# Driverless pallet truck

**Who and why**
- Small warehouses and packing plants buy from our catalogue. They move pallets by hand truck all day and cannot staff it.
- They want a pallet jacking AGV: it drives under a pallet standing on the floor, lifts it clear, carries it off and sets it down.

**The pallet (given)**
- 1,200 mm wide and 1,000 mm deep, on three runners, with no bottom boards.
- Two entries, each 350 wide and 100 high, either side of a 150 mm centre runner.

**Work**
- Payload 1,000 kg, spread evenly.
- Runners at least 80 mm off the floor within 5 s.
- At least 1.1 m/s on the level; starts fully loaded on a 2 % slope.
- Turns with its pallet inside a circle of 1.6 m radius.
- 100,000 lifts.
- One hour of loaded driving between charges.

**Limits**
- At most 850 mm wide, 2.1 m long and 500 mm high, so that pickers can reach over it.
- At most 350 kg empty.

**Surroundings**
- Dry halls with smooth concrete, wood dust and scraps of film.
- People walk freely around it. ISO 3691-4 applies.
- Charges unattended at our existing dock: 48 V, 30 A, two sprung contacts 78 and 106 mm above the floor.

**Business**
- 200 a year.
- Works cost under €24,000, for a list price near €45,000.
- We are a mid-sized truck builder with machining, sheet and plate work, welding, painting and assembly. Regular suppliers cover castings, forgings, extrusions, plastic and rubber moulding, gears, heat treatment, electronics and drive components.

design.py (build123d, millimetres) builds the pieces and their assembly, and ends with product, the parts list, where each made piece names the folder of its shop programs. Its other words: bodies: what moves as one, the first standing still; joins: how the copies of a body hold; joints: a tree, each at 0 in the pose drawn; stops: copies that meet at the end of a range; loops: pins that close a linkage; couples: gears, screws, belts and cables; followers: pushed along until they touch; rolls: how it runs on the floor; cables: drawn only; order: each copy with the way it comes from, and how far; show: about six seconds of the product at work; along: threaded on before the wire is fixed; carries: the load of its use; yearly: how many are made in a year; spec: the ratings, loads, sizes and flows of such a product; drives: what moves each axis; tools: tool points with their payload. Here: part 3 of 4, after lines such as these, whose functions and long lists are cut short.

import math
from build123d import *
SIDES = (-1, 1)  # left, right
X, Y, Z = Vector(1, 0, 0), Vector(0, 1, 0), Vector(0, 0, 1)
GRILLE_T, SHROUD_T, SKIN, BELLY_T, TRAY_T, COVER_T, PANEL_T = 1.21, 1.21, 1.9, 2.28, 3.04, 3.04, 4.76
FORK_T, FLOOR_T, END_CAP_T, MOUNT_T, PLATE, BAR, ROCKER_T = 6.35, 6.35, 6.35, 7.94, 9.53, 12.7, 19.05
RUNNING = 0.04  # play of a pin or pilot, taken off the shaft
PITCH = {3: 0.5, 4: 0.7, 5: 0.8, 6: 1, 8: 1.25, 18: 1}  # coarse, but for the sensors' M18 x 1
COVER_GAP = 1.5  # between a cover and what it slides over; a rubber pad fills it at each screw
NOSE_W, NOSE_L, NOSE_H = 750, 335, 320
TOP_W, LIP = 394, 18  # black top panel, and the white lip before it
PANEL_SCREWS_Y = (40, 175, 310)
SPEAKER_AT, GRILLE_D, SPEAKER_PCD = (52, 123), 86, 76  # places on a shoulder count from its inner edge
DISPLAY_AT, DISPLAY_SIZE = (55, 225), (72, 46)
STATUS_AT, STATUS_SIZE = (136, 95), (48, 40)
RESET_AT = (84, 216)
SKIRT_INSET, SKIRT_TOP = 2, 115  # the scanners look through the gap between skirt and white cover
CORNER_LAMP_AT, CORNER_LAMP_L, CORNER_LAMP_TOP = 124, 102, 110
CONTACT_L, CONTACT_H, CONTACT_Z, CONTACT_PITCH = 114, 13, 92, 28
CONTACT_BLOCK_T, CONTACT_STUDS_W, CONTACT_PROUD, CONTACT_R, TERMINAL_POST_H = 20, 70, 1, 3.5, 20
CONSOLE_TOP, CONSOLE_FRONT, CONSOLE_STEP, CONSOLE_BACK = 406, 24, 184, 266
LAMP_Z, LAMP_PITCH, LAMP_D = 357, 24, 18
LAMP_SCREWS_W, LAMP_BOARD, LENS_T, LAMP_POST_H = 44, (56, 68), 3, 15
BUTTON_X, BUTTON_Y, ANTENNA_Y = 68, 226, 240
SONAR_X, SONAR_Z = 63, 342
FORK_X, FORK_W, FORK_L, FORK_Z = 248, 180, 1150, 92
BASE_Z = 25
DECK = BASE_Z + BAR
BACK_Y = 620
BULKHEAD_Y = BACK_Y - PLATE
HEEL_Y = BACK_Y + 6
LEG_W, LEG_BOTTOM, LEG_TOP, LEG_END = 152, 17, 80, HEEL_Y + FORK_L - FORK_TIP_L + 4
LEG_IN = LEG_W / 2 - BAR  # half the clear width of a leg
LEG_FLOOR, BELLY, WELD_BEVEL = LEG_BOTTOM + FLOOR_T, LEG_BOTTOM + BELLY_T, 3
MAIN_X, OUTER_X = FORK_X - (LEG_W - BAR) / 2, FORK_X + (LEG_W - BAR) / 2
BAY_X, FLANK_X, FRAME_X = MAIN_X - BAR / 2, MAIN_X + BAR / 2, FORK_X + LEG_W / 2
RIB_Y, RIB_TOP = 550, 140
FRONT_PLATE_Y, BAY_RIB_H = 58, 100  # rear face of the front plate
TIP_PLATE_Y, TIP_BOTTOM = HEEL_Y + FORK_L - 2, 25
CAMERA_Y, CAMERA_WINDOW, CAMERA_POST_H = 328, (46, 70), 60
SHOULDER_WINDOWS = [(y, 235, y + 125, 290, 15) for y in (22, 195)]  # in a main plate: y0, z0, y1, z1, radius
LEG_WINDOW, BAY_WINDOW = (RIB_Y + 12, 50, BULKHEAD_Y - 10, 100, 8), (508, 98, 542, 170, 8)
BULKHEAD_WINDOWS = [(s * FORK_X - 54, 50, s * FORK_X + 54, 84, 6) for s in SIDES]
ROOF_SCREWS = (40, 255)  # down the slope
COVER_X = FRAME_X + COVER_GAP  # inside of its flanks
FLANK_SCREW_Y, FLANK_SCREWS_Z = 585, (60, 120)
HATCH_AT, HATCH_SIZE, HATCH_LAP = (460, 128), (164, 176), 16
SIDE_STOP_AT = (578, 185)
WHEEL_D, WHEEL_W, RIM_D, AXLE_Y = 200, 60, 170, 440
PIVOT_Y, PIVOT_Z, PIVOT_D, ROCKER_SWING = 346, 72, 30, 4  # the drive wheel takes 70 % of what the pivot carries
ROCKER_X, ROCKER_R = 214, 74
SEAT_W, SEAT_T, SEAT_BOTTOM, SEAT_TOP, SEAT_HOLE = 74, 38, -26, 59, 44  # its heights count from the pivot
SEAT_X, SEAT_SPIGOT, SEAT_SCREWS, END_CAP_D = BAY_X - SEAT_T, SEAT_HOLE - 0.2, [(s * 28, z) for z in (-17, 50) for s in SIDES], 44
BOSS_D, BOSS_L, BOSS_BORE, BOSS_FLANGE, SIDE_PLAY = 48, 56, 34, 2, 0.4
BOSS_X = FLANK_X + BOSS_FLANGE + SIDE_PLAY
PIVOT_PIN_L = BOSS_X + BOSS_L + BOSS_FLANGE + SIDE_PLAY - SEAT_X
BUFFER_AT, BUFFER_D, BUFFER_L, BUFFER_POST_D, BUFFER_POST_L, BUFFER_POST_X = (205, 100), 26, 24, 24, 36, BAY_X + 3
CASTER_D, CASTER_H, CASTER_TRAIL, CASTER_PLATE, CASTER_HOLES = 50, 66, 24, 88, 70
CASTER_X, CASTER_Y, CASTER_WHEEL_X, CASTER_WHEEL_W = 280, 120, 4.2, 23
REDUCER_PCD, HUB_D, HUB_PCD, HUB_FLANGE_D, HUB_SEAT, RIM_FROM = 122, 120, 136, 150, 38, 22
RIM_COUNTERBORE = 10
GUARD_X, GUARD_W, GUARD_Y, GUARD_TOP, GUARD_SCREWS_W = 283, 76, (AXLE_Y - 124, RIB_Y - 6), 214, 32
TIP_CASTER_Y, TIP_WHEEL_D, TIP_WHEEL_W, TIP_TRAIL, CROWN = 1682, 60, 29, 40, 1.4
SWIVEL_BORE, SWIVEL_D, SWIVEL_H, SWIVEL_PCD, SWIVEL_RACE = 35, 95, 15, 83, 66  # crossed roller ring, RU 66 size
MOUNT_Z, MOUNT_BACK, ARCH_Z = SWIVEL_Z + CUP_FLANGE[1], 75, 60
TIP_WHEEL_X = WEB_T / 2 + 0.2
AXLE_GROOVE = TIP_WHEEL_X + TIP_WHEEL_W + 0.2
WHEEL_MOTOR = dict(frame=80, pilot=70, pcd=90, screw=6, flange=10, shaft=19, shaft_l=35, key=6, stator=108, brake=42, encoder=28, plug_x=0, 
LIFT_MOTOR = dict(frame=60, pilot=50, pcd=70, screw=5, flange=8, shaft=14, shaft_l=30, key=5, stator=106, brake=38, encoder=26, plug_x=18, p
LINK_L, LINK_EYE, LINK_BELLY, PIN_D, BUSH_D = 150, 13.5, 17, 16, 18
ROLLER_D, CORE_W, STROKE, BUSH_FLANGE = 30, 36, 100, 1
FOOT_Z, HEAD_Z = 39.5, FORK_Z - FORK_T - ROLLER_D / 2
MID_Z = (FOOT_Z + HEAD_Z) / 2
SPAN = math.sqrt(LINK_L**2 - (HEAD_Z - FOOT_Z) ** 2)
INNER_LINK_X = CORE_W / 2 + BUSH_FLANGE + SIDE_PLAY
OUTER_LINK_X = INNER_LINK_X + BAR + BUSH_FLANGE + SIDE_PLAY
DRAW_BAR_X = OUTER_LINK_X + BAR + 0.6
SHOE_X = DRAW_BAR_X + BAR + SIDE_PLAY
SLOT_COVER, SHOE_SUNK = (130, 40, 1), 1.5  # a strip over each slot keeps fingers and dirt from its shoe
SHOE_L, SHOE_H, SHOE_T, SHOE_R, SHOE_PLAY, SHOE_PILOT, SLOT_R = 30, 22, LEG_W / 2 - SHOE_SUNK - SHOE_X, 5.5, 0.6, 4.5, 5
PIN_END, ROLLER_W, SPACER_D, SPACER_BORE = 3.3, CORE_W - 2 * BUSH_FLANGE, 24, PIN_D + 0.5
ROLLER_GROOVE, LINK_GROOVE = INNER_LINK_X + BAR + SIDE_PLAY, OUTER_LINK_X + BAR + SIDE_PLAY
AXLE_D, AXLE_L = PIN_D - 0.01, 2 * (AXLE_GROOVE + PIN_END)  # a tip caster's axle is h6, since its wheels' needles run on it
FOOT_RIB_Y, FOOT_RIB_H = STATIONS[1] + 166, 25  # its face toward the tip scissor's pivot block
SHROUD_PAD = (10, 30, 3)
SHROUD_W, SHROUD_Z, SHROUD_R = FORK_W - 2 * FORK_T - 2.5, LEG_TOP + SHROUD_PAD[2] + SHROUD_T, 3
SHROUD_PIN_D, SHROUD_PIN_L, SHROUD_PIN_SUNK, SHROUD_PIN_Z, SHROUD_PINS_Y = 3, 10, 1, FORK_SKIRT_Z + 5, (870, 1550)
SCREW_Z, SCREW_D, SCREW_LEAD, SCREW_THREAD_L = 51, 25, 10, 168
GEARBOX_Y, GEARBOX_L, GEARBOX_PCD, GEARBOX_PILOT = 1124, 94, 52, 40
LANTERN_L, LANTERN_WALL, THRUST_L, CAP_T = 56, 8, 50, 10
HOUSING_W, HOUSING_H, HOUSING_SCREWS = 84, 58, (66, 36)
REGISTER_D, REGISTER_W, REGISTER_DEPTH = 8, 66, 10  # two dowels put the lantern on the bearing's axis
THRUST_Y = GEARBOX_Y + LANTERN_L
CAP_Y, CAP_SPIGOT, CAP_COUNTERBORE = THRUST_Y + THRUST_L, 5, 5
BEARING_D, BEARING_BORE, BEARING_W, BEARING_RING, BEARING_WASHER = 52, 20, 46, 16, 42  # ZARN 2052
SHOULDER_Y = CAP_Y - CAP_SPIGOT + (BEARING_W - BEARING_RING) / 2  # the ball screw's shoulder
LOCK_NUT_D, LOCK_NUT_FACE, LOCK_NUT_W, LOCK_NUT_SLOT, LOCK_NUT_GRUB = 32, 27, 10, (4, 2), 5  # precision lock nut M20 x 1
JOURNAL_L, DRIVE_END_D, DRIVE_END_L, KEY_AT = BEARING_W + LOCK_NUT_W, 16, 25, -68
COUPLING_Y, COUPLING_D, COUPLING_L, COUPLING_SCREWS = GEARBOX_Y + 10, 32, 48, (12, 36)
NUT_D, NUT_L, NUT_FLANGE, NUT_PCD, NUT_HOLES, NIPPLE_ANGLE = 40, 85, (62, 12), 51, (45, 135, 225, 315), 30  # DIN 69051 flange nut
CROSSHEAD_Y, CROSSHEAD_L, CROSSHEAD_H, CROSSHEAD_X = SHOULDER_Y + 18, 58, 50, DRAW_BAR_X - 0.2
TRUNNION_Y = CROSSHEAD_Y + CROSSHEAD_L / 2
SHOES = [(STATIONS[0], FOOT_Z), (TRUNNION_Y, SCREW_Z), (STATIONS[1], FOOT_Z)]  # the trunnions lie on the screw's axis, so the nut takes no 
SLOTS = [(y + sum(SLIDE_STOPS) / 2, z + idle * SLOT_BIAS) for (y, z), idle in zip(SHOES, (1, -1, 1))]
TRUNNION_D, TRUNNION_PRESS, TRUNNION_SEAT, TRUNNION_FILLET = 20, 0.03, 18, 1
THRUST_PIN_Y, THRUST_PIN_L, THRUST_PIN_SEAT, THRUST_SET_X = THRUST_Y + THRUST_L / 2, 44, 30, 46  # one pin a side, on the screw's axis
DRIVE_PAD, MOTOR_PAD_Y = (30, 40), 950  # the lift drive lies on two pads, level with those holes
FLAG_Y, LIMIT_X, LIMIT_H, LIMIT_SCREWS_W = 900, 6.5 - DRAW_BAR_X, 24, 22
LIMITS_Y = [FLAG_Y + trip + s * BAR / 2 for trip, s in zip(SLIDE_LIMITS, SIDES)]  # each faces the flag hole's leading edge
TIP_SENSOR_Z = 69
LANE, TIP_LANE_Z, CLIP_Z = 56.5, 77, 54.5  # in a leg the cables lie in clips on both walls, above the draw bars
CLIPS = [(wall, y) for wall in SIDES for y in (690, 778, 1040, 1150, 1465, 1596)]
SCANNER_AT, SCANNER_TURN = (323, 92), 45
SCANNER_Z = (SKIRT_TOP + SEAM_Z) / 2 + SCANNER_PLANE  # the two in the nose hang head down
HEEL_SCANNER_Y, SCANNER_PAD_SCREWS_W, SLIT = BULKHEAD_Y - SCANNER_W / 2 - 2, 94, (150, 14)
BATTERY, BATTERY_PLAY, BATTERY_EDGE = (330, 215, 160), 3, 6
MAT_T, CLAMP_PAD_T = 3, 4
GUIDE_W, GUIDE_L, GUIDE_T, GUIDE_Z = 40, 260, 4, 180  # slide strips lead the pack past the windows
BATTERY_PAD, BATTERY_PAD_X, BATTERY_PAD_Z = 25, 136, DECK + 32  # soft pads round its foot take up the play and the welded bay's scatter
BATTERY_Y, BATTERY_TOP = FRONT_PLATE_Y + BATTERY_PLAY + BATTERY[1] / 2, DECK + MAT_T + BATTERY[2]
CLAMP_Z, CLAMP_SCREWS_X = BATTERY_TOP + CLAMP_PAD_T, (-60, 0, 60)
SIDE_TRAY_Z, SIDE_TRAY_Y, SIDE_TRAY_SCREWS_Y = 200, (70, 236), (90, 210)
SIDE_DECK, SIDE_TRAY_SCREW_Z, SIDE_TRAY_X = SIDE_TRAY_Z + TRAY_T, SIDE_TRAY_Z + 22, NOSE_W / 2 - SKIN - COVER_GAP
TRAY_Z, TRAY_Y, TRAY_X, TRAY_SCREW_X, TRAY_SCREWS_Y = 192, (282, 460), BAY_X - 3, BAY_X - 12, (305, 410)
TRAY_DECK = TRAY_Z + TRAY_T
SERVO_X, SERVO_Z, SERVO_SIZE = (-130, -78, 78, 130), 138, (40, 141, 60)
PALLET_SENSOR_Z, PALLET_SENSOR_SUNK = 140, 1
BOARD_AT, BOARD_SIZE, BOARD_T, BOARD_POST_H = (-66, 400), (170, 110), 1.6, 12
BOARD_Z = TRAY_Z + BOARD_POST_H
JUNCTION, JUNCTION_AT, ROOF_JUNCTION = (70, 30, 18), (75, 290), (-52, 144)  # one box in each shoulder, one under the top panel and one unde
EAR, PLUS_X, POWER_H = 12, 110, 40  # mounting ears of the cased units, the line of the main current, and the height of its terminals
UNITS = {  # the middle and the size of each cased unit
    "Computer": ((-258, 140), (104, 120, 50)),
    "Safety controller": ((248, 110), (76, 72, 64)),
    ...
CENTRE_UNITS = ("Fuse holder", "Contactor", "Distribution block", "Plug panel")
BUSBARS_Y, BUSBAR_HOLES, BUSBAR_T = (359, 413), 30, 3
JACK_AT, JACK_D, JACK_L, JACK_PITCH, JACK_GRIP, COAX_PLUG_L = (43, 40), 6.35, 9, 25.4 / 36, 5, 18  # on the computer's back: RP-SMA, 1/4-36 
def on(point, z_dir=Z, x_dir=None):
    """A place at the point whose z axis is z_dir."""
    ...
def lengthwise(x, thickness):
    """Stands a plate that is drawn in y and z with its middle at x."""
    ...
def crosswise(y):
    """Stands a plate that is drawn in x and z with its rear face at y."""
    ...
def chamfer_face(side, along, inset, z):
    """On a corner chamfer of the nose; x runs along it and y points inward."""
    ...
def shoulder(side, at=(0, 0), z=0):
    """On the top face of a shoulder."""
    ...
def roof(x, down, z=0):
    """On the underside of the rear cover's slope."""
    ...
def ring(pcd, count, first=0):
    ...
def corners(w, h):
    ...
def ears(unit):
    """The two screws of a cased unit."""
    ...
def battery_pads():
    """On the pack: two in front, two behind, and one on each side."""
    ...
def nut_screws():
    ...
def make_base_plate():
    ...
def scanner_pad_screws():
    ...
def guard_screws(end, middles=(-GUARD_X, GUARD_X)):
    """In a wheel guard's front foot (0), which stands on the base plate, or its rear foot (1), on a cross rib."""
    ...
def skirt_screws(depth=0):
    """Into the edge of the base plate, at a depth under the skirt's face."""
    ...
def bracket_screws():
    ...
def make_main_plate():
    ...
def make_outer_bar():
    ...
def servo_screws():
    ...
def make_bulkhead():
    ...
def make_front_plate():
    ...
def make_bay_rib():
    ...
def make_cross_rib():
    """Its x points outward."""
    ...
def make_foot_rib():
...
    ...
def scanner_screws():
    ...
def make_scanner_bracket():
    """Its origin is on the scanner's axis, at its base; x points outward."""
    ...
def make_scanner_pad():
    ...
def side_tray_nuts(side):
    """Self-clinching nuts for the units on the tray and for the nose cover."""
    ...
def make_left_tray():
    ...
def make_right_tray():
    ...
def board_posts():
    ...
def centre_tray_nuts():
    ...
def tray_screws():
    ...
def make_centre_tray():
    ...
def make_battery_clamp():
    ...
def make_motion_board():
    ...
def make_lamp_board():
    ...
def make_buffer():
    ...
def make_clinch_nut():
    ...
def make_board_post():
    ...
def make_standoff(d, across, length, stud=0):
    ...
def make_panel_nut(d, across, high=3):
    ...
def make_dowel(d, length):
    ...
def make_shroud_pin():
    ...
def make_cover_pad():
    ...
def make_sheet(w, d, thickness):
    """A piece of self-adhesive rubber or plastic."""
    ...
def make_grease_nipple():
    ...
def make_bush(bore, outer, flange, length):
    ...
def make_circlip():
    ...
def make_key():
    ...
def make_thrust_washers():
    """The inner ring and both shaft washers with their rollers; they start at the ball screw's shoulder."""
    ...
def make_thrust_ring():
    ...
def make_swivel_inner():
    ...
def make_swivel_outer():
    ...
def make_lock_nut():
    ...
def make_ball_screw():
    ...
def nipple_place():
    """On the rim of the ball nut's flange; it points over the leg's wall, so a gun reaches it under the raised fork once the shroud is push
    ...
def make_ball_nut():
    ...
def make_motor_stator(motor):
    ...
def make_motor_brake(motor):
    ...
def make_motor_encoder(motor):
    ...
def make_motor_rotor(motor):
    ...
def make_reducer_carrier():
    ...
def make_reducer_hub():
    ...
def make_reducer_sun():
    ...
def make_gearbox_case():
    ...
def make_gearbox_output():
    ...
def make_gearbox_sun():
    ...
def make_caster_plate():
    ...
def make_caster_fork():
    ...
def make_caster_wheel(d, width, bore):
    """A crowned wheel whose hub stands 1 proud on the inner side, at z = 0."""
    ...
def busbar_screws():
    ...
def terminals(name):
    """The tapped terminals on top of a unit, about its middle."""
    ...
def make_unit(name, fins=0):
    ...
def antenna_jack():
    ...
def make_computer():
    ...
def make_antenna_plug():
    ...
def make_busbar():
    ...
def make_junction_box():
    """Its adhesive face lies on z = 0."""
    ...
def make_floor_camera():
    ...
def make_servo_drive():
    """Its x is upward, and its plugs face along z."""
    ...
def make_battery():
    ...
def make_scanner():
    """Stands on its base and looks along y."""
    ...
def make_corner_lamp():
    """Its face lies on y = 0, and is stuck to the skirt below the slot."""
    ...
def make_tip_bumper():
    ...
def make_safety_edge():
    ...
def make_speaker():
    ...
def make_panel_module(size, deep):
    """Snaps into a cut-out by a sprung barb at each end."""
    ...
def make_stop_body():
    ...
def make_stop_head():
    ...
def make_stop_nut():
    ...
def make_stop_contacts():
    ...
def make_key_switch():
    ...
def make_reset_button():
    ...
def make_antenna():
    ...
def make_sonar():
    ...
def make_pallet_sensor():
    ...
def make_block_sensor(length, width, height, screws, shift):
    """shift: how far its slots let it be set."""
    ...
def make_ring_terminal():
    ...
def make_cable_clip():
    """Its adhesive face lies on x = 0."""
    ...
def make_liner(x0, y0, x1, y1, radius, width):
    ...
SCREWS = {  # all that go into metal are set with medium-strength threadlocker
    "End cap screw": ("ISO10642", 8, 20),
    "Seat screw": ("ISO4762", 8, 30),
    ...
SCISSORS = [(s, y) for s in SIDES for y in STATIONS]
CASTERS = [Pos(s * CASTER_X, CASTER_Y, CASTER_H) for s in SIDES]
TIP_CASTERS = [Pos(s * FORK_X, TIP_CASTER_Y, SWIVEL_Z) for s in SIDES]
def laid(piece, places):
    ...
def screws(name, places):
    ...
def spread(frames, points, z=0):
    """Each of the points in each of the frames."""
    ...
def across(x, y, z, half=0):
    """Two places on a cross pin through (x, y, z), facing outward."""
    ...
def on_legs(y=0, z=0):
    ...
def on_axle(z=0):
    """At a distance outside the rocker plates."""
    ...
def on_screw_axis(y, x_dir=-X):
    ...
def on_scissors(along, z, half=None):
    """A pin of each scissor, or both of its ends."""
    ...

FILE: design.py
def link_places():
    """For each scissor: two inner links on the fixed foot, then two outer links on the sliding foot."""
    rise = HEAD_Z - FOOT_Z
    pairs = ((INNER_LINK_X, -rise), (OUTER_LINK_X, rise))
    return [on((s * FORK_X + t * x, y + SPAN / 2, MID_Z), X * t, Vector(0, SPAN, dz)) for s, y in SCISSORS for x, dz in pairs for t in SIDES]


def shoe_places(half):
    return [place for s in SIDES for y, z in SHOES for place in across(s * FORK_X, y, z, half)]


def unit_place(unit):
    deck = TRAY_DECK if unit in CENTRE_UNITS else DECK + CAMERA_POST_H if unit == "Floor camera" else SIDE_DECK
    return Pos(*UNITS[unit][0], deck)


def on_tip_axles(half):
    return [place for s in SIDES for place in across(s * FORK_X, TIP_CASTER_Y + TIP_TRAIL, TIP_WHEEL_D / 2, half)]


def stop_places():
    return [Pos(BUTTON_X, BUTTON_Y, CONSOLE_TOP), *across(0, *SIDE_STOP_AT, COVER_X + COVER_T)]


def sunk(places, depth):
    return [place * Pos(0, 0, -depth) for place in places]


FLIP = Rot(180, 0, 0)
HERE = [Location()]
WHEEL_MOTORS, LIFT_MOTORS = on_axle(-ROCKER_T), on_screw_axis(GEARBOX_Y - GEARBOX_L, Z)
BEARINGS = [place * FLIP for place in on_screw_axis(SHOULDER_Y)]
SEATS = across(0, PIVOT_Y, PIVOT_Z, SEAT_X)
END_CAPS = [p for s in SIDES for p in across(s * (SEAT_X + PIVOT_PIN_L / 2), PIVOT_Y, PIVOT_Z, PIVOT_PIN_L / 2)] + sunk(TIP_CASTERS, -SWIVEL_H)
SCANNERS = [Pos(s * SCANNER_AT[0], SCANNER_AT[1], SCANNER_Z) * Rot(0, 0, s * SCANNER_TURN) * FLIP for s in SIDES] + [Pos(0, HEEL_SCANNER_Y, DECK + PANEL_T)]
JUNCTIONS = [*[shoulder(s, JUNCTION_AT, -SKIN) for s in SIDES], Pos(0, JUNCTION_AT[1], NOSE_H - PANEL_T), roof(*ROOF_JUNCTION)]
CORNER_LAMPS = [chamfer_face(s, CORNER_LAMP_AT, SKIRT_INSET + SKIN, CORNER_LAMP_TOP) for s in SIDES]
FLANK_SCREWS = [place for z in FLANK_SCREWS_Z for place in across(0, FLANK_SCREW_Y, z, COVER_X + COVER_T)]
SPEAKERS = [shoulder(s, SPEAKER_AT) for s in SIDES]
CONTACT_FACE = on((0, SKIRT_INSET + SKIN, CONTACT_Z), -Y, X)
TERMINAL_POSTS = [on((0, SKIRT_INSET - CONTACT_PROUD + BAR, CONTACT_Z + s * CONTACT_PITCH / 2), Y, X) for s in SIDES]
LAMP_FACE = on((0, CONSOLE_FRONT, LAMP_Z), -Y, X)
LAMP_POSTS = [(s * LAMP_SCREWS_W / 2, 0) for s in SIDES]
SONARS = [on((s * SONAR_X, CONSOLE_STEP, SONAR_Z), -Y) for s in SIDES]
TIP_SENSORS = [on((s * FORK_X, TIP_PLATE_Y, TIP_SENSOR_Z), Y, X) for s in SIDES]
KEY_SWITCH, ANTENNA, RESET = Pos(-BUTTON_X, BUTTON_Y, CONSOLE_TOP), Pos(0, ANTENNA_Y, CONSOLE_TOP), shoulder(-1, RESET_AT)
ANTENNA_PLUG = unit_place("Computer") * antenna_jack() * Pos(0, 0, JACK_L - JACK_GRIP)
PALLET_SENSOR = on((0, BACK_Y - PALLET_SENSOR_SUNK, PALLET_SENSOR_Z), Y)
CLAMP = Pos(0, FRONT_PLATE_Y - PLATE / 2, CLAMP_Z)

if __name__ == "__main__":
    assembly = Compound(children=[
        Pos(0, 0, BASE_Z) * make_base_plate(),  # Base plate-1
        *laid(make_main_plate(), [lengthwise(s * MAIN_X, BAR) for s in SIDES]),  # Main plate
        *laid(make_outer_bar(), [lengthwise(s * OUTER_X, BAR) for s in SIDES]),  # Outer bar
        crosswise(BACK_Y) * make_bulkhead(),  # Bulkhead-1
        crosswise(FRONT_PLATE_Y) * make_front_plate(),  # Front plate-1
        Pos(0, 0, DECK) * crosswise(FRONT_PLATE_Y + BATTERY[1] + 2 * BATTERY_PLAY + PLATE) * make_bay_rib(),  # Bay rib-1
        *laid(make_cross_rib(), [on((s * FORK_X, RIB_Y + (1 + s) * PLATE / 2, DECK), Y * -s, X * s) for s in SIDES]),  # Cross rib
        *laid(make_tray_ledge(), [on((x, y, TRAY_Z), Z, X * x) for x, y in tray_screws()]),  # Tray ledge
        *laid(make_leg_floor(), on_legs(z=LEG_BOTTOM)),  # Leg floor
        *laid(make_belly_plate(), on_legs(z=LEG_BOTTOM)),  # Belly plate
        *laid(make_foot_rib(), [leg * crosswise(FOOT_RIB_Y + PLATE) for leg in on_legs(z=LEG_FLOOR)]),  # Foot rib
        *laid(make_caster_mount(), on_legs(TIP_CASTER_Y, MOUNT_Z)),  # Caster mount
        *laid(make_tip_plate(), [leg * crosswise(TIP_PLATE_Y) for leg in on_legs()]),  # Tip plate

        *laid(make_rocker_plate(), [lengthwise(s * (ROCKER_X + ROCKER_T / 2), ROCKER_T) for s in SIDES]),  # Rocker plate
        *laid(make_rocker_boss(), across(0, PIVOT_Y, PIVOT_Z, BOSS_X)),  # Rocker boss
        *laid(make_rocker_pad(), [on((s * CASTER_X, CASTER_Y, CASTER_H), Z, X * s) for s in SIDES]),  # Rocker pad

        *laid(make_rocker_gusset(), [on((s * (ROCKER_X + ROCKER_T), CASTER_Y + s * PLATE / 2, CASTER_H + PLATE), Y * -s, X * s) for s in SIDES]),  # Rocker gusset
        *laid(make_bush(PIVOT_D, BOSS_BORE, 42, 26), [p for s in SIDES for p in across(s * (BOSS_X + BOSS_L / 2), PIVOT_Y, PIVOT_Z, BOSS_L / 2)]),  # Rocker bush
        *laid(make_bearing_seat(), SEATS),  # Bearing seat
        *screws("Seat screw", spread(SEATS, SEAT_SCREWS, SEAT_T + BAR)),  # Seat screw
        *laid(make_rocker_pin(), across(0, PIVOT_Y, PIVOT_Z, SEAT_X + PIVOT_PIN_L / 2)),  # Rocker pin
        *screws("Seat set screw", [seat * on(((PIVOT_D - RUNNING) / 2 + 12, 0, SEAT_T / 2), X) for seat in SEATS]),  # Seat set screw
        *laid(make_end_cap(), END_CAPS),  # End cap
        *screws("End cap screw", sunk(END_CAPS, -END_CAP_T)),  # End cap screw
        *laid(make_buffer_post(), across(0, *BUFFER_AT, BUFFER_POST_X)),  # Buffer post
        *laid(make_buffer(), across(0, *BUFFER_AT, BUFFER_POST_X + BUFFER_POST_L)),  # Buffer
        *laid(make_circlip(), across(0, *BUFFER_AT, BUFFER_POST_X + BUFFER_POST_L + BUFFER_L + 0.05)),  # Buffer circlip
        *laid(make_reducer_carrier(), on_axle()),  # Wheel reducer carrier
        *laid(make_reducer_hub(), on_axle()),  # Wheel reducer hub
        *laid(make_reducer_sun(), on_axle()),  # Wheel reducer sun
        *screws("Reducer screw", [p * FLIP for p in spread(WHEEL_MOTORS, ring(REDUCER_PCD, 8, 22.5))]),  # Reducer screw
        *laid(make_motor_stator(WHEEL_MOTOR), WHEEL_MOTORS),  # Wheel motor stator
        *laid(make_motor_rotor(WHEEL_MOTOR), WHEEL_MOTORS),  # Wheel motor rotor
        *laid(make_motor_brake(WHEEL_MOTOR), WHEEL_MOTORS),  # Wheel motor brake
        *laid(make_motor_encoder(WHEEL_MOTOR), WHEEL_MOTORS),  # Wheel motor encoder
        *screws("Wheel motor screw", [p * FLIP for p in spread(WHEEL_MOTORS, ring(WHEEL_MOTOR["pcd"], 4, 45), -WHEEL_MOTOR["flange"])]),  # Wheel motor screw
        *laid(make_rim(), on_axle(RIM_FROM)),  # Rim
        *laid(make_tyre(), on_axle(RIM_FROM)),  # Tyre
        *screws("Wheel screw", spread(on_axle(RIM_FROM + WHEEL_W - RIM_COUNTERBORE), ring(HUB_PCD, 8))),  # Wheel screw
        *laid(make_wheel_guard(), [Pos(s * GUARD_X, 0, 0) for s in SIDES]),  # Wheel guard
        *screws("Guard screw", [Pos(x, y, z + SKIN) for end, z in enumerate((DECK, RIB_TOP)) for x, y in guard_screws(end)]),  # Guard screw
        *laid(make_caster_plate(), CASTERS),  # Caster plate
        *laid(make_caster_fork(), CASTERS),  # Caster fork
        *laid(make_caster_wheel(CASTER_D, CASTER_WHEEL_W - 0.2, 12), [p for s in SIDES for p in across(s * CASTER_X, CASTER_Y + CASTER_TRAIL, CASTER_D / 2, CASTER_WHEEL_X)]),  # Caster wheels
        *screws("Caster screw", [p * FLIP for p in spread(CASTERS, corners(CASTER_HOLES, CASTER_HOLES), -6)]),  # Caster screw
        *laid(make_swivel_housing(), TIP_CASTERS),  # Swivel housing
        *screws("Housing screw", [p * FLIP for p in spread(TIP_CASTERS, cup_screws())]),  # Housing screw
        *laid(make_swivel_outer(), TIP_CASTERS),  # Swivel outer ring
        *laid(make_swivel_inner(), TIP_CASTERS),  # Swivel inner ring
        *screws("Swivel screw", [p * FLIP for p in spread(TIP_CASTERS, swivel_screws(), 4.4)]),  # Swivel screw
        *laid(make_caster_carrier(), TIP_CASTERS),  # Caster carrier
        *laid(make_caster_axle(), [on((s * FORK_X, TIP_CASTER_Y + TIP_TRAIL, TIP_WHEEL_D / 2), X, Y) for s in SIDES]),  # Caster axle
        *screws("Axle set screw", on_legs(TIP_CASTER_Y + TIP_TRAIL, (TIP_WHEEL_D + AXLE_D) / 2 + 16)),  # Axle set screw
        *laid(make_caster_wheel(TIP_WHEEL_D, TIP_WHEEL_W, PIN_D), on_tip_axles(TIP_WHEEL_X)),  # Tip wheel
        *laid(make_circlip(), on_tip_axles(AXLE_GROOVE + 0.05)),  # Axle circlip

        *laid(make_pivot_block(), [Pos(s * FORK_X, y + SPAN, FOOT_Z) for s, y in SCISSORS]),  # Pivot block
        *screws("Pivot block screw", [p * FLIP for p in spread(on_legs(z=LEG_BOTTOM), block_screws())]),  # Pivot block screw
        *laid(make_foot_pin(), on_scissors(SPAN, FOOT_Z)),  # Foot pin
        *screws("Foot set screw", [Pos(s * FORK_X, y + SPAN, FOOT_Z + (PIN_D - RUNNING) / 2 + 10) for s, y in SCISSORS]),  # Foot set screw
        *laid(make_link(), link_places()),  # Link
        *laid(make_bush(PIN_D, BUSH_D, 24, 12), [p * FLIP for p in spread(link_places(), [(k * LINK_L / 2, 0) for k in (-1, 0, 1)])]),  # Link bush
        *laid(make_link_pin(), on_scissors(SPAN / 2, MID_Z) + on_scissors(SPAN, HEAD_Z)),  # Link pin
        *laid(make_link_spacer(), sunk(on_scissors(SPAN / 2, MID_Z), CORE_W / 2)),  # Link spacer
        *laid(make_roller_pin(), on_scissors(0, HEAD_Z)),  # Roller pin
        *laid(make_roller(), sunk(on_scissors(0, HEAD_Z), ROLLER_W / 2)),  # Roller
        *laid(make_bush(PIN_D, BUSH_D, 24, 12), on_scissors(0, HEAD_Z, ROLLER_W / 2)),  # Roller bush
        *laid(make_circlip(), [p * Rot(0, 0, 180) for y, z, x in ((SPAN / 2, MID_Z, LINK_GROOVE), (SPAN, HEAD_Z, LINK_GROOVE), (0, HEAD_Z, ROLLER_GROOVE)) for p in on_scissors(y, z, x + 0.05)]),  # Circlip
        *laid(make_fork_lug(), [p * Pos(0, 0, x) for p in on_scissors(SPAN, HEAD_Z) for x in (-INNER_LINK_X - BAR, INNER_LINK_X)]),  # Fork lug
        *laid(make_lug_spacer(), sunk(on_scissors(SPAN, HEAD_Z), INNER_LINK_X)),  # Lug spacer
        *laid(make_fork(), on_legs(HEEL_Y, FORK_Z)),  # Fork
        *screws("Lug screw", spread(on_legs(z=FORK_Z), lug_screws())),  # Lug screw
        *laid(make_shroud(), on_legs(HEEL_Y, SHROUD_Z)),  # Shroud
        *laid(make_shroud_pin(), sunk(shroud_pins([-FORK_X, FORK_X]), SHROUD_PIN_SUNK)),  # Shroud pin
        *laid(make_sheet(*SHROUD_PAD), spread(on_legs(z=LEG_TOP), [(s * (LEG_W - BAR) / 2, y) for y in SHROUD_PINS_Y for s in SIDES])),  # Shroud pad
        *laid(make_draw_bar(), [lengthwise(s * FORK_X + t * (DRAW_BAR_X + BAR / 2), BAR) for s in SIDES for t in SIDES]),  # Draw bar
        *laid(make_slide_pin(), on_scissors(0, FOOT_Z)),  # Slide pin
        *laid(make_trunnion(), [p for s in SIDES for p in across(s * FORK_X, TRUNNION_Y, SCREW_Z, CROSSHEAD_X - TRUNNION_SEAT)]),  # Trunnion
        *laid(make_shoe(), shoe_places(SHOE_X)),  # Shoe
        *screws("Shoe screw", shoe_places(SHOE_X + SHOE_T)),  # Shoe screw
        *laid(make_sheet(*SLOT_COVER), [p for s in SIDES for y, z in SLOTS for p in across(s * FORK_X, y, z, LEG_W / 2)]),  # Slot cover
        *laid(make_crosshead(), on_screw_axis(CROSSHEAD_Y)),  # Crosshead
        *laid(make_ball_nut(), on_screw_axis(CROSSHEAD_Y)),  # Ball nut
        *laid(make_grease_nipple(), [p * nipple_place() for p in on_screw_axis(CROSSHEAD_Y)]),  # Grease nipple
        *screws("Nut screw", spread(on_screw_axis(CROSSHEAD_Y + CROSSHEAD_L), nut_screws())),  # Nut screw
        *laid(make_ball_screw(), on_screw_axis(SHOULDER_Y)),  # Ball screw
        *laid(make_thrust_washers(), BEARINGS),  # Thrust bearing washers
        *laid(make_thrust_ring(), BEARINGS),  # Thrust bearing ring
        *laid(make_lock_nut(), sunk(BEARINGS, -BEARING_W)),  # Lock nut
        *laid(make_key(), [leg * Rot(0, 0, 90) for leg in on_legs(SHOULDER_Y + KEY_AT, SCREW_Z + DRIVE_END_D / 2 - 3)]),  # Key
        *laid(make_thrust_block(), on_screw_axis(THRUST_Y)),  # Thrust block
        *laid(make_thrust_pin(), [p for s in SIDES for p in across(s * FORK_X, THRUST_PIN_Y, SCREW_Z, (LEG_W - THRUST_PIN_L) / 2)]),  # Thrust pin
        *screws("Thrust set screw", spread(on_legs(THRUST_PIN_Y, SCREW_Z), [(s * THRUST_SET_X, 0) for s in SIDES], (PIN_D - RUNNING) / 2 + 16)),  # Thrust set screw
        *laid(make_sheet(*DRIVE_PAD, SCREW_Z - HOUSING_H / 2 - BELLY), on_legs(THRUST_PIN_Y, BELLY)),  # Thrust pad
        *laid(make_sheet(*DRIVE_PAD, SCREW_Z - LIFT_MOTOR["frame"] / 2 - BELLY), on_legs(MOTOR_PAD_Y, BELLY)),  # Motor pad
        *laid(make_dowel(REGISTER_D, 2 * REGISTER_DEPTH), spread(on_screw_axis(THRUST_Y - REGISTER_DEPTH), registers())),  # Lantern dowel
        *laid(make_bearing_cap(), on_screw_axis(CAP_Y)),  # Bearing cap
        *screws("Cap screw", spread(on_screw_axis(CAP_Y + CAP_T - CAP_COUNTERBORE), corners(*HOUSING_SCREWS))),  # Cap screw
        *laid(make_lantern(), on_screw_axis(GEARBOX_Y)),  # Lantern
        *laid(make_coupling(), on_screw_axis(COUPLING_Y, Z)),  # Coupling
        *screws("Coupling set screw", [leg * Pos(0, y, DRIVE_END_D / 2 + 2 + 6) for leg in on_legs(COUPLING_Y, SCREW_Z) for y in COUPLING_SCREWS]),  # Coupling set screw
        *laid(make_gearbox_case(), on_screw_axis(GEARBOX_Y)),  # Lift gearbox case
        *laid(make_gearbox_output(), on_screw_axis(GEARBOX_Y)),  # Lift gearbox output
        *laid(make_gearbox_sun(), on_screw_axis(GEARBOX_Y, Z)),  # Lift gearbox sun
        *screws("Gearbox screw", spread(on_screw_axis(GEARBOX_Y + LANTERN_WALL), ring(GEARBOX_PCD, 4, 45))),  # Gearbox screw
        *laid(make_motor_stator(LIFT_MOTOR), LIFT_MOTORS),  # Lift motor stator
        *laid(make_motor_rotor(LIFT_MOTOR), LIFT_MOTORS),  # Lift motor rotor
        *laid(make_motor_brake(LIFT_MOTOR), LIFT_MOTORS),  # Lift motor brake
        *laid(make_motor_encoder(LIFT_MOTOR), LIFT_MOTORS),  # Lift motor encoder
        *screws("Lift motor screw", [p * FLIP for p in spread(LIFT_MOTORS, ring(LIFT_MOTOR["pcd"], 4, 45), -LIFT_MOTOR["flange"])]),  # Lift motor screw
        *laid(make_block_sensor(34, 10, LIMIT_H, LIMIT_SCREWS_W, 4), [p * Rot(0, 0, 90) for p in spread(on_legs(z=LEG_FLOOR), [(LIMIT_X, y) for y in LIMITS_Y])]),  # Limit switch
        *screws("Limit switch screw", spread(on_legs(z=LEG_FLOOR), limit_screws(), LIMIT_H)),  # Limit switch screw
        *laid(make_block_sensor(34, 20, 12, 24, 1), TIP_SENSORS),  # Tip sensor
        *screws("Tip sensor screw", spread(TIP_SENSORS, [(-12, 0), (12, 0)], 12)),  # Tip sensor screw
        *laid(make_tip_bumper(), on_legs(TIP_PLATE_Y)),  # Tip bumper
        *laid(make_cable_clip(), [leg * on((wall * LEG_IN, y, CLIP_Z), Z, X * wall) for leg in on_legs() for wall, y in CLIPS]),  # Cable clip
        *laid(make_liner(*LEG_WINDOW, BAR), [lengthwise(s * MAIN_X, BAR) for s in SIDES]),  # Leg liner
        *laid(make_liner(*BULKHEAD_WINDOWS[0], PLATE), [crosswise(BACK_Y) * Pos(x, 0) for x in (0, 2 * FORK_X)]),  # Bulkhead liner
        *laid(make_liner(*SHOULDER_WINDOWS[0], BAR), [lengthwise(s * MAIN_X, BAR) * Pos(way[0] - SHOULDER_WINDOWS[0][0], 0) for s in SIDES for way in SHOULDER_WINDOWS]),  # Shoulder liner
        *laid(make_liner(*BAY_WINDOW, BAR), [lengthwise(s * MAIN_X, BAR) for s in SIDES]),  # Bay liner

        *laid(make_servo_drive(), [on((x, BULKHEAD_Y, SERVO_Z), -Y, Z) for x in SERVO_X]),  # Servo drive
        *screws("Servo drive screw", spread([crosswise(BULKHEAD_Y)], servo_screws(), 3)),  # Servo drive screw
        PALLET_SENSOR * make_pallet_sensor(),  # Pallet sensor-1
        *laid(make_panel_nut(18, 24), sunk([PALLET_SENSOR], PLATE - PALLET_SENSOR_SUNK) + sunk(SONARS, SKIN)),  # Sensor nut
        *laid(make_standoff(4, 7, CAMERA_POST_H, stud=8), spread(HERE, ears("Floor camera"), DECK)),  # Camera post
        unit_place("Floor camera") * make_floor_camera(),  # Floor camera-1
        Location() * make_left_tray(),  # Left tray-1
        Location() * make_right_tray(),  # Right tray-1
        Location() * make_centre_tray(),  # Centre tray-1
        *laid(make_clinch_nut(), side_tray_nuts(-1) + side_tray_nuts(1) + centre_tray_nuts()),  # Tray nut
        *screws("Side tray screw", [on((s * (FLANK_X + TRAY_T), y, SIDE_TRAY_SCREW_Z), X * s) for s in SIDES for y in SIDE_TRAY_SCREWS_Y]),  # Side tray screw
        *screws("Centre tray screw", spread(HERE, tray_screws(), TRAY_DECK)),  # Centre tray screw
        unit_place("Computer") * make_computer(),  # Computer-1
        ANTENNA_PLUG * make_antenna_plug(),  # Antenna plug-1
        unit_place("Safety controller") * make_unit("Safety controller"),  # Safety controller-1
        unit_place("Converter") * make_unit("Converter", fins=8),  # Converter-1
        unit_place("Fuse holder") * make_unit("Fuse holder"),  # Fuse holder-1
        unit_place("Contactor") * make_unit("Contactor"),  # Contactor-1
        unit_place("Distribution block") * make_unit("Distribution block"),  # Distribution block-1
        unit_place("Plug panel") * make_unit("Plug panel"),  # Plug panel-1
        *laid(make_busbar(), [Pos(PLUS_X, y, TRAY_DECK + POWER_H) for y in BUSBARS_Y]),  # Busbar
        *screws("Busbar screw", spread(HERE, busbar_screws(), TRAY_DECK + POWER_H + BUSBAR_T)),  # Busbar screw
        *laid(make_junction_box(), JUNCTIONS),  # Junction box
        *screws("Unit screw", [Pos(x, y, unit_place(unit).position.Z + 3) for unit in UNITS for x, y in ears(unit)]),  # Unit screw
        *laid(make_scanner_bracket(), [on((s * SCANNER_AT[0], SCANNER_AT[1], SCANNER_Z), Z, X * s) for s in SIDES]),  # Scanner bracket
        *screws("Bracket screw", [p for y, z in bracket_screws() for p in across(0, y, z, FLANK_X + PANEL_T)]),  # Bracket screw
        Pos(0, HEEL_SCANNER_Y, DECK) * make_scanner_pad(),  # Scanner pad-1
        *screws("Pad screw", spread(HERE, scanner_pad_screws(), DECK + PANEL_T)),  # Pad screw
        *laid(make_scanner(), SCANNERS),  # Scanner
        *screws("Scanner screw", [p * FLIP for p in spread(SCANNERS[:2], scanner_screws(), -PANEL_T)]),  # Scanner screw
        *screws("Heel scanner screw", [p * FLIP for p in spread(SCANNERS[2:], scanner_screws(), -PANEL_T)]),  # Heel scanner screw
        *laid(make_board_post(), [Pos(x, y, TRAY_Z) for x, y in board_posts()]),  # Board post
        Pos(*BOARD_AT, BOARD_Z) * make_motion_board(),  # Motion board-1
        *screws("Board screw", spread(HERE, board_posts(), BOARD_Z + BOARD_T) + [p * FLIP for p in spread([LAMP_FACE], LAMP_POSTS, -SKIN - LENS_T - LAMP_POST_H - BOARD_T)]),  # Board screw
        Pos(0, BATTERY_Y, DECK) * make_sheet(BATTERY[0] - 20, BATTERY[1] - 20, MAT_T),  # Battery mat-1
        *laid(make_sheet(GUIDE_W, GUIDE_L, GUIDE_T), [on((s * BAY_X, BATTERY_Y, GUIDE_Z), X * -s, Y) for s in SIDES]),  # Battery guide
        *laid(make_sheet(BATTERY_PAD, BATTERY_PAD, BATTERY_PLAY), battery_pads()),  # Battery pad
        Pos(0, BATTERY_Y, DECK + MAT_T) * make_battery(),  # Battery-1
        CLAMP * Pos(0, 30, -CLAMP_PAD_T) * make_sheet(140, 24, CLAMP_PAD_T),  # Clamp pad-1
        CLAMP * make_battery_clamp(),  # Battery clamp-1
        *screws("Clamp screw", spread([CLAMP], [(x, 0) for x in CLAMP_SCREWS_X], TRAY_T)),  # Clamp screw

        *laid(make_cover_pad(), sunk(skirt_screws() + nose_screws()[2:], SKIN + COVER_GAP) + sunk(FLANK_SCREWS, COVER_T + COVER_GAP)),  # Cover pad
        Location() * make_skirt(),  # Skirt-1
        *screws("Skirt screw", skirt_screws()),  # Skirt screw
        Location() * make_safety_edge(),  # Safety edge-1
        CONTACT_FACE * make_contact_block(),  # Contact block-1
        *screws("Contact block screw", contact_screws(SKIRT_INSET)),  # Contact block screw
        *laid(make_contact_bar(), spread([CONTACT_FACE], [(0, s * CONTACT_PITCH / 2) for s in SIDES], SKIN + CONTACT_PROUD - BAR)),  # Contact bar
        *screws("Contact bar screw", [p * FLIP for p in spread([CONTACT_FACE], corners(CONTACT_STUDS_W, CONTACT_PITCH), -CONTACT_BLOCK_T)]),  # Contact bar screw
        *laid(make_standoff(5, 8, TERMINAL_POST_H, stud=7), TERMINAL_POSTS),  # Terminal post
        *laid(make_ring_terminal(), sunk(TERMINAL_POSTS, -TERMINAL_POST_H)),  # Ring terminal
        *screws("Terminal screw", sunk(TERMINAL_POSTS, -TERMINAL_POST_H - 1)),  # Terminal screw
        *laid(make_corner_lamp(), CORNER_LAMPS),  # Corner lamp
        Location() * make_nose_wrap(),  # Nose wrap-1
        Pos(0, 0, NOSE_H - SKIN) * make_nose_lip(),  # Nose lip-1
        crosswise(NOSE_L) * make_nose_back(),  # Nose back-1
        shoulder(-1) * make_left_shoulder(),  # Left shoulder-1
        shoulder(1) * make_right_shoulder(),  # Right shoulder-1
        *laid(make_shoulder_rib(), [Pos(0, 0, NOSE_H - SKIN - 0.1) * lengthwise(s * (TOP_W + SKIN) / 2, SKIN) for s in SIDES]),  # Shoulder rib
        *screws("Nose screw", nose_screws()),  # Nose screw
        *laid(make_speaker_grille(), SPEAKERS),  # Speaker grille
        *laid(make_speaker(), sunk(SPEAKERS, SKIN)),  # Speaker
        *screws("Speaker screw", spread(SPEAKERS, ring(SPEAKER_PCD, 4, 45), GRILLE_T)),  # Speaker screw
        shoulder(1, DISPLAY_AT) * make_panel_module(DISPLAY_SIZE, 22),  # Display-1
        shoulder(-1, STATUS_AT) * make_panel_module(STATUS_SIZE, 14),  # Status lamp-1
        RESET * make_reset_button(),  # Reset button-1
        Pos(0, 0, NOSE_H) * make_top_panel(),  # Top panel-1
        *screws("Panel screw", [Pos(s * MAIN_X, y, NOSE_H) for s in SIDES for y in PANEL_SCREWS_Y]),  # Panel screw
        Location() * make_console_lid(),  # Console lid-1
        Location() * make_left_console_side(),  # Left console side-1
        Location() * make_right_console_side(),  # Right console side-1
        *laid(make_lamp_lens(), sunk([LAMP_FACE], SKIN + LENS_T)),  # Lamp lens
        *laid(make_standoff(3, 5.5, LAMP_POST_H), spread([LAMP_FACE], LAMP_POSTS, -SKIN - LENS_T - LAMP_POST_H)),  # Lamp post
        *laid(make_lamp_board(), sunk([LAMP_FACE], SKIN + LENS_T + LAMP_POST_H + BOARD_T)),  # Lamp board
        *screws("Lamp screw", spread([LAMP_FACE], LAMP_POSTS)),  # Lamp screw
        *laid(make_sonar(), SONARS),  # Sonar
        ANTENNA * make_antenna(),  # Antenna-1
        *laid(make_panel_nut(16, 19), sunk([ANTENNA], SKIN)),  # Antenna nut
        KEY_SWITCH * make_key_switch(),  # Key switch-1
        *laid(make_stop_body(), stop_places()),  # Stop button body
        *laid(make_stop_nut(), sunk(stop_places()[:1], SKIN - 2) + sunk(stop_places()[1:], COVER_T - 2)),  # Stop button nut
        *laid(make_stop_contacts(), stop_places()),  # Stop button contacts
        *laid(make_stop_head(), stop_places()),  # Stop button head
        *laid(make_panel_nut(22, 26), sunk([KEY_SWITCH, RESET], SKIN)),  # Button nut
        Location() * make_rear_cover(),  # Rear cover-1
        *screws("Rear cover screw", [roof(s * MAIN_X, down, COVER_T) for s in SIDES for down in ROOF_SCREWS] + FLANK_SCREWS),  # Rear cover screw
        *laid(make_clinch_nut(), [on((s * COVER_X, y, z), X * -s) for s in SIDES for y, z in hatch_screws()]),  # Cover nut
        *laid(make_inspection_cover(), across(0, *HATCH_AT, COVER_X + COVER_T)),  # Inspection cover
        *screws("Inspection screw", [on((s * (COVER_X + COVER_T + SKIN), y, z), X * s) for s in SIDES for y, z in hatch_screws()]),  # Inspection screw
    ])


# The product


def one(name, k=0):
    return f"{name}-{k + 1}"


def of(name, count, k=0):
    """The k-th set of so many copies."""
    return [one(name, k * count + i) for i in range(count)]


def each(k, *names):
    return [one(name, k) for name in names]


def put(copies, way, travel=60, **more):
    return {"put": [copies] if isinstance(copies, str) else copies, "from": list(way), "travel": travel, **more}


def led(copies, *path):
    """Put in along several moves, which are listed from its place outward."""
    return {"put": [copies] if isinstance(copies, str) else copies, "path": [list(move) for move in path]}


def group(name, first, *steps):
    return {"group": name, "steps": [{"put": [first] if isinstance(first, str) else first}, *steps]}


def from_both_sides(copies, travel=60):
    """The copies alternate between left and right."""
    return [put(copies[k::2], X * s, travel) for k, s in enumerate(SIDES)]


def thread(d, start, end, pitch=None, male=False):
    return {"male": male, "d": d, "pitch": pitch or PITCH[d], "from": list(start), "to": list(end)}


def threads_at(d, points, z0, z1):
    return [thread(d, (x, y, z0), (x, y, z1)) for x, y in points]


def neck(d, pitch=1.5, length=14):
    return [thread(d, (0, 0, 0), (0, 0, -length), pitch, male=True)]


def bought(what, material, finish, grams, threads=None):
    return {"bought": what, "material": material, "finish": finish, "grams": grams, **({"threads": threads} if threads else {})}


def terminal_threads(name):
    return threads_at(6, terminals(name), POWER_H, POWER_H - 10)


def stud_post(d, across, length, stud, grams):
    threads = [thread(d, (0, 0, 0), (0, 0, -stud), male=True), thread(d, (0, 0, length), (0, 0, length - 10))]
    return bought(f"male-female hexagon standoff M{d} x {length} + {stud}, {across} across flats, brass", "brass", "brass", grams, threads)


def servo(name, what, grams):
    finishes = {"stator": "black anodised aluminium", "rotor": "bright steel", "brake": "dark grey paint", "encoder": "black plastic"}
    return {f"{name} {part}": bought(what, "steel", finish, g) for (part, finish), g in zip(finishes.items(), grams)}

BLACK, WHITE, GREY = "#1c1d1f paint", "#ecedea paint", "#4a4e54 paint"
MADE = {
    ("structural steel S355", BLACK): ["Base plate", "Main plate", "Outer bar", "Bulkhead", "Front plate", "Bay rib", "Cross rib", "Tray ledge", "Leg floor", "Foot rib", "Caster mount", "Tip plate", "Buffer post"],
    ("structural steel S355", GREY): ["Rocker plate", "Rocker boss", "Rocker pad", "Rocker gusset"],
    ("structural steel S355", "zinc steel"): ["End cap", "Link", "Fork lug", "Draw bar"],
    ("steel C45", "blackened steel"): ["Pivot block", "Crosshead", "Thrust block", "Bearing cap", "Coupling", "Roller", "Caster carrier", "Swivel housing", "Bearing seat"],
    ("alloy steel 42CrMo4", "bright steel"): ["Rocker pin", "Foot pin", "Roller pin", "Link pin", "Slide pin", "Thrust pin", "Trunnion"],
    ("case-hardening steel 16MnCr5", "bright steel"): ["Caster axle"],
    ("mild steel S235", "blackened steel"): ["Rim"],
    ("mild steel S235", BLACK): ["Fork", "Top panel", "Rear cover", "Belly plate", "Scanner bracket", "Scanner pad"],
    ("aluminium 6061-T6", "anodised aluminium"): ["Lantern", "Link spacer", "Lug spacer"],
    ("aluminium 5052-H32", "aluminium"): ["Left tray", "Right tray", "Centre tray", "Battery clamp"],
    ("phosphor bronze", "bronze"): ["Shoe"],
    ("rubber PU", "#e2701e rubber"): ["Tyre"],
    ("steel DC01", WHITE): ["Nose wrap", "Nose lip", "Nose back", "Left shoulder", "Right shoulder", "Shoulder rib", "Speaker grille"],
    ("steel DC01", BLACK): ["Skirt", "Console lid", "Left console side", "Right console side", "Inspection cover", "Wheel guard", "Shroud"],
    ("acetal (POM)", "black plastic"): ["Contact block"],
    ("brass C360", "brass"): ["Contact bar"],
    ("acrylic", "#ff3b28 plastic"): ["Lamp lens"],
    ("FR4", "green"): ["Motion board", "Lamp board"],
}
WHEEL_REDUCER = "planetary hub reducer 25:1, 150 N m, 12 kN radial, sealed"
LIFT_GEARBOX = "planetary gearbox, 60 frame, 28:1, 55 N m, 80 N m peak"
BALL_SCREW = "ball screw and nut 25 x 10 with wipers, thread 168 long, tapped flange, 29 kN dynamic, 72 kN static"
BEARING = "needle and axial roller bearing for screw drives ZARN 2052, 20 x 52 x 46, axial 33.5 kN dynamic, 76 kN static"
SWIVEL = "sealed bolted crossed roller bearing 35 x 95 x 15, 22 kN static"
CASTER = "low twin-wheel AGV swivel castor, plate 88 x 88, two free crowned wheels 50 polyurethane, 180 kg"
STOP = "emergency stop button 22 mm, 40 mm head, twist release, 2 NC"
JACK_THREAD = thread(JACK_D, *[(antenna_jack() * Pos(0, 0, z)).position for z in (0, JACK_L)], JACK_PITCH, male=True)
BUSH = ("mild steel strip with sintered bronze and PTFE lining", "tin-plated steel")
pieces = {
    **{name: {"folder": name.lower().replace(" ", "_"), "material": material, "finish": finish} for (material, finish), names in MADE.items() for name in names},
    **{name: {"bought": f"{standard} M{d}x{length}"} for name, (standard, d, length) in SCREWS.items()},
    **servo("Wheel motor", "brushless servo motor 48 V 750 W, 80 frame, 3000 rpm, with 24 V 4 N m brake and PL d sine-cosine encoder", (2100, 700, 800, 200)),
    **servo("Lift motor", "brushless servo motor 48 V 600 W, 60 frame, 3000 rpm, with 24 V 2 N m brake and encoder", (1250, 400, 450, 120)),
    "Wheel reducer carrier": bought(WHEEL_REDUCER, "steel", "grey steel", 3600, threads_at(8, ring(REDUCER_PCD, 8, 22.5), 0, 12)),
    "Wheel reducer hub": bought(WHEEL_REDUCER, "steel", "blackened steel", 2600, threads_at(6, ring(HUB_PCD, 8), HUB_SEAT, HUB_SEAT - 12)),
    "Wheel reducer sun": bought(WHEEL_REDUCER, "steel", "bright steel", 350),
    "Lift gearbox case": bought(LIFT_GEARBOX, "steel", "grey steel", 750, threads_at(5, ring(GEARBOX_PCD, 4, 45), 0, -10) + threads_at(5, ring(LIFT_MOTOR["pcd"], 4, 45), -GEARBOX_L, 10 - GEARBOX_L)),
    "Lift gearbox output": bought(LIFT_GEARBOX, "steel", "bright steel", 400),
    "Lift gearbox sun": bought(LIFT_GEARBOX, "steel", "bright steel", 130),
    "Ball screw": bought(BALL_SCREW, "bearing steel", "bright steel", 780, [thread(BEARING_BORE, (0, 0, -JOURNAL_L), (0, 0, 2 - BEARING_W), 1, male=True)]),
    "Ball nut": bought(BALL_SCREW, "bearing steel", "grey steel", 620, threads_at(6, nut_screws(), 0, -NUT_FLANGE[1]) + [thread(6, *[(nipple_place() * Pos(0, 0, z)).position for z in (0, -7.5)])]),
    "Grease nipple": bought("straight cone-head nipple for a grease gun, M6", "steel", "zinc steel", 3.1, [thread(6, (0, 0, 0), (0, 0, -5.5), male=True)]),
    "Thrust bearing washers": bought(BEARING, "bearing steel", "bright steel", 250),
    "Thrust bearing ring": bought(BEARING, "bearing steel", "bright steel", 170),
    "Lock nut": bought("precision lock nut M20 x 1, 32 x 10, radial screws, 53 kN static", "alloy steel 42CrMo4", "blackened steel", 36, [thread(BEARING_BORE, (0, 0, 0), (0, 0, LOCK_NUT_W), 1)]),
    "Key": bought("parallel key DIN6885 A 5 x 5 x 20, steel C45", "steel C45", "bright steel", 3.7),
    "Caster plate": bought(CASTER, "steel", "zinc steel", 520),
    "Caster fork": bought(CASTER, "steel", "zinc steel", 300),
    "Caster wheels": bought(CASTER, "polyurethane", "#e2701e rubber", 110),
    "Swivel outer ring": bought(SWIVEL, "bearing steel", "bright steel", 330),
    "Swivel inner ring": bought(SWIVEL, "bearing steel", "bright steel", 290),
    "Tip wheel": bought("crowned cast polyamide wheel 60 x 28 on a sealed needle bearing, bore 16, 350 kg", "pa6", "#e8dcb5 plastic", 100),
    "Rocker bush": bought("flanged composite bush 30 x 34 x 26, flange 42", *BUSH, 47),
    "Link bush": bought("flanged composite bush 16 x 18 x 12, flange 24", *BUSH, 6.3),
    "Roller bush": bought("flanged composite bush 16 x 18 x 12, flange 24", *BUSH, 6.3),
    **dict.fromkeys(("Circlip", "Buffer circlip", "Axle circlip"), {**bought("shaft circlip DIN 471 16 x 1, groove 15.2 x 1.1", "spring steel", "blackened spring steel", 0.76), "flexible": True}),
    "Shroud pin": {**bought("slotted spring pin ISO 8752 3 x 10, heavy duty, 6.32 kN", "spring steel", "oiled spring steel", 0.33), "flexible": True},
    "Lantern dowel": bought("hardened dowel pin 8 m6 x 20, ISO 8734", "hardened steel, 60 HRC", "ground steel", 7.8),
    "Buffer": bought("polyurethane tube buffer 26 x 16 x 24, 90 Shore A", "rubber", "#e2701e rubber", 10),
    "Cable clip": bought("self-adhesive flat cable clip 26 x 14 x 13.5", "pa6", "grey plastic", 1.4),
    **{f"{name} liner": bought("self-adhesive rubber strip, 1.5 thick, cut to length", "rubber", "black rubber", grams) for name, grams in (("Leg", 3), ("Bulkhead", 5), ("Shoulder", 8), ("Bay", 4))},
    "Cover pad": bought("self-adhesive rubber washer 12 x 5.5, 2 thick, squeezed to 1.5", "rubber", "black rubber", 0.2),
    "Slot cover": bought("self-adhesive polyamide strip 40 x 1, cut to length", "pa6", "black plastic", 6),
    "Shroud pad": bought("self-adhesive rubber strip 10 x 3, cut to length", "rubber", "black rubber", 1.1),
    "Thrust pad": bought("self-adhesive firm cellular rubber strip 30 x 3, 100 kPa at 25 %, squeezed to 2.7, cut to length", "rubber", "black rubber", 0.7),
    "Motor pad": bought("self-adhesive firm cellular rubber strip 30 x 2, 100 kPa at 25 %, squeezed to 1.7, cut to length", "rubber", "black rubber", 0.5),
    "Battery mat": bought("self-adhesive rubber sheet, 3 thick, cut to size", "rubber", "black rubber", 220),
    "Clamp pad": bought("self-adhesive cellular rubber strip 24 x 6, squeezed to 4, cut to length", "rubber", "black rubber", 8),
    "Battery guide": bought("self-adhesive polyamide slide strip 40 x 4, cut to length", "pa6", "white plastic", 47),
    "Battery pad": bought("self-adhesive cellular rubber strip 25 x 5 with a slide film, squeezed to 3, cut to length", "rubber", "black rubber", 0.6),
    "Busbar": bought("tinned copper link 16 x 3, M6 slots 30 apart, 160 A", "copper, tinned", "tin", 17),
    "Ring terminal": bought("insulated cable lug with a 5.3 eye, for 6 mm2, 48 A", "copper, tinned", "tin", 1.6),
    "Tray nut": {"bought": "CLINCH M4"},
    "Cover nut": {"bought": "CLINCH M4"},
    "Board post": {"bought": "STANDOFF M3x12"},
    "Lamp post": bought("hexagon standoff M3 x 15, female-female, 5.5 across flats, brass", "brass", "brass", 2.5, [thread(3, (0, 0, 0), (0, 0, LAMP_POST_H))]),
    "Camera post": stud_post(4, 7, CAMERA_POST_H, 8, 21),
    "Terminal post": stud_post(5, 8, TERMINAL_POST_H, 7, 9),
    "Sensor nut": bought("hex lock nut M18x1, 24 across flats, 3 high", "brass", "nickel", 6, [thread(18, (0, 0, 0), (0, 0, -3), 1)]),
    "Antenna nut": bought("hex lock nut M16x1.5, 19 across flats, 3 high", "brass", "nickel", 3, [thread(16, (0, 0, 0), (0, 0, -3), 1.5)]),
    "Button nut": bought("fixing ring M22x1.5 for a 22 mm panel button", "pa6", "grey plastic", 3, [thread(22, (0, 0, 0), (0, 0, -3), 1.5)]),
    "Battery": bought("lithium iron phosphate battery pack 48 V 30 Ah, with protection board (BMS), thermistor and charge relay", "steel", "#2b5ea8 paint", 18000),
    "Servo drive": bought("servo drive 48 V 20 A, 60 A peak, CANopen, with safe stop 1, safe torque off and two-channel safe brake control for a 24 V brake", "aluminium", "dark grey paint", 550),
    "Computer": bought("fanless navigation computer 24 V 25 W, with inertial sensor, audio amplifier and radio on an RP-SMA jack", "aluminium", "anodised aluminium", 900, [JACK_THREAD]),
    "Safety controller": bought("two-channel safety controller 24 V 4 W, PL d, with three separate safe output pairs and a speed monitor for two encoders", "PC", "yellow plastic", 320),
    "Converter": bought("isolated DC-DC converter 48 V to 24 V 150 W, fused", "aluminium", "anodised aluminium", 380),
    "Fuse holder": bought("bolt-down fuse 100 A 58 V in its holder", "PBT", "black plastic", 90, terminal_threads("Fuse holder")),
    "Contactor": bought("sealed DC contactor 150 A, 24 V coil, with pre-charge circuit", "PBT", "dark grey plastic", 320, terminal_threads("Contactor")),
    "Distribution block": bought("two-pole distribution block 125 A with four 30 A 58 V branch fuses", "PA6", "grey plastic", 220, terminal_threads("Distribution block")),
    "Plug panel": bought("passive distribution box with four keyed multi-pole sockets and fixed leads", "PA6", "grey plastic", 140),
    "Junction box": bought("self-adhesive junction box 70 x 30 x 18 with spring terminals", "ABS", "grey plastic", 25),
    "Floor camera": bought("floor code camera 24 V 3 W", "aluminium", "black anodised aluminium", 190),
    "Scanner": bought("safety laser scanner 270 degrees, 80 x 80 x 86, PL d, with switched fields, 24 V 5 W", "PC", "black plastic", 600, threads_at(4, scanner_screws(), 0, 9)),
    "Limit switch": bought("inductive proximity sensor 24 V, block type with slotted holes", "PBT", "yellow plastic", 12),
    "Tip sensor": bought("photoelectric sensor 24 V, block type", "PBT", "blue plastic", 18),
    "Pallet sensor": bought("photoelectric sensor M18, 24 V", "brass", "nickel", 45, neck(18, 1, 30)),
    "Sonar": bought("ultrasonic sensor 24 V, 32 mm barrel on an M18 stem", "PBT", "black plastic", 90, neck(18, 1)),
    "Antenna": bought("dome antenna 2.4 and 5 GHz, M16 stud, with its own 5 mm low-loss 50 ohm coaxial lead", "ASA", "#c3cbdc plastic", 45, neck(16)),
    "Antenna plug": bought("RP-SMA crimp plug, 50 ohm, to 6 GHz, for 5 mm coaxial cable", "brass", "nickel", 4, [thread(JACK_D, (0, 0, 0), (0, 0, JACK_GRIP), JACK_PITCH)]),
    "Key switch": bought("key selector switch 22 mm, 3 positions", "pa6", "black plastic", 55, neck(22)),
    "Reset button": bought("push button 22 mm, 1 NO, white", "pa6", "white plastic", 30, neck(22)),
    "Stop button body": bought(STOP, "pa6", "#f0b429 plastic", 14, neck(22, length=13)),
    "Stop button nut": bought(STOP, "pa6", "grey plastic", 4, [thread(22, (0, 0, -8), (0, 0, -2), 1.5)]),
    "Stop button contacts": bought(STOP, "pa6", "grey plastic", 28),
    "Stop button head": bought(STOP, "pa6", "red plastic", 14),
    "Display": bought("snap-in battery display 24 V 0.5 W, CAN", "ABS", "#55595e plastic", 45),
    "Status lamp": bought("snap-in LED indicator lamp 24 V 0.5 W, green", "PC", "#b5eec4 plastic", 18),
    "Corner lamp": bought("LED signal lamp bar 24 V 1.5 W, frosted", "PC", "#a9aca4 plastic", 35),
    "Speaker": bought("loudspeaker 86 mm, 8 ohm, 5 W", "steel", "black plastic", 190, threads_at(4, ring(SPEAKER_PCD, 4, 45), 0, -7)),
    "Safety edge": bought("self-adhesive safety contact edge 22 x 6, 24 V, 4-wire", "rubber", "black rubber", 120),
    "Tip bumper": bought("self-adhesive foam safety bumper 96 x 55, 70 deep with 50 of overtravel, 24 V, 4-wire", "polyurethane foam", "black rubber", 60),
}

bodies, joints, loops, couples, followers, stops, drives, joins, caster_wheels = {"frame": ["Base plate-1"]}, [], [], [], [], [], [], [], []
order = [
    {"put": ["Base plate-1"]},
    put(of("Main plate", 2), Z, 320),
    put(of("Outer bar", 2), Z, 150),
    put("Bulkhead-1", Z, 300),
    put(["Front plate-1", "Bay rib-1", *of("Cross rib", 2), *of("Tray ledge", 4)], Z, 300),
    put(of("Leg floor", 2) + of("Caster mount", 2), Z, 80),
    put(of("Belly plate", 2) + of("Foot rib", 2) + of("Tip plate", 2), Z, 80),
    *from_both_sides(of("Buffer post", 2)),
    put(of("Bulkhead liner", 2), Y, 20),
    put(["Leg liner-1", "Bay liner-1", *of("Shoulder liner", 2)], -X, 20),
    put(["Leg liner-2", "Bay liner-2", *of("Shoulder liner", 2, 1)], X, 20),
    put("Pallet sensor-1", Y),
    put("Sensor nut-1", -Y, 40),
    group("heel scanner", "Scanner pad-1", put("Scanner-3", Z), put(of("Heel scanner screw", 4), -Z, 20)),
    led("@heel scanner", Y * -60, Z * 260),
    put(of("Pad screw", 2), Z),
    put(of("Servo drive", 4), Z, 260),
    put(of("Servo drive screw", 8), -Y, 90),
]


def hinge(name, base, at, axis, copies, **more):
    bodies[name] = copies
    joints.append({"name": name, "type": "hinge", "on": base, "moves": name, "at": list(at), "axis": list(axis), **more})


def slide(name, base, at, axis, copies, ends, low, high=None):
    """low, high: the two copies that meet at each end."""
    bodies[name] = copies
    joints.append({"name": name, "type": "slide", "on": base, "moves": name, "at": list(at), "axis": list(axis), "range": list(ends)})
    stops.extend({"joint": name, "at": end, "between": pair} for end, pair in zip(ends, (low, high or low)))


def weld(piece, *others):
    joins.extend([piece, other, "weld"] for other in others)


def press(piece, others):
    joins.extend([other, piece, "press"] for other in others)


def glue(piece, others):
    joins.extend([other, piece, "glue"] for other in others)


def glue_to_leg(k, copies):
    """The copies alternate between the leg's left and right bar."""
    glue(one("Outer bar", k), copies[k::2])
    glue(one("Main plate", k), copies[1 - k::2])


def motor_parts(name, k):
    return each(k, *(f"{name} {part}" for part in ("stator", "brake", "encoder")))


def stop_button(k, out):
    return [put(each(k, "Stop button body", "Stop button head"), out), put(one("Stop button nut", k), -out, 100), put(one("Stop button contacts", k), -out, 100)]


def caster(name, base, place, axle, swivelling, wheels):
    """Each of its two wheels turns by itself."""
    hinge(f"{name} swivel", base, place.position, Z, swivelling)
    for wheel, hand in zip(wheels, ("left", "right")):
        hinge(f"{name} {hand} wheel", f"{name} swivel", place.position + axle, X, [wheel])
        caster_wheels.append([f"{name} {hand} wheel", wheel])
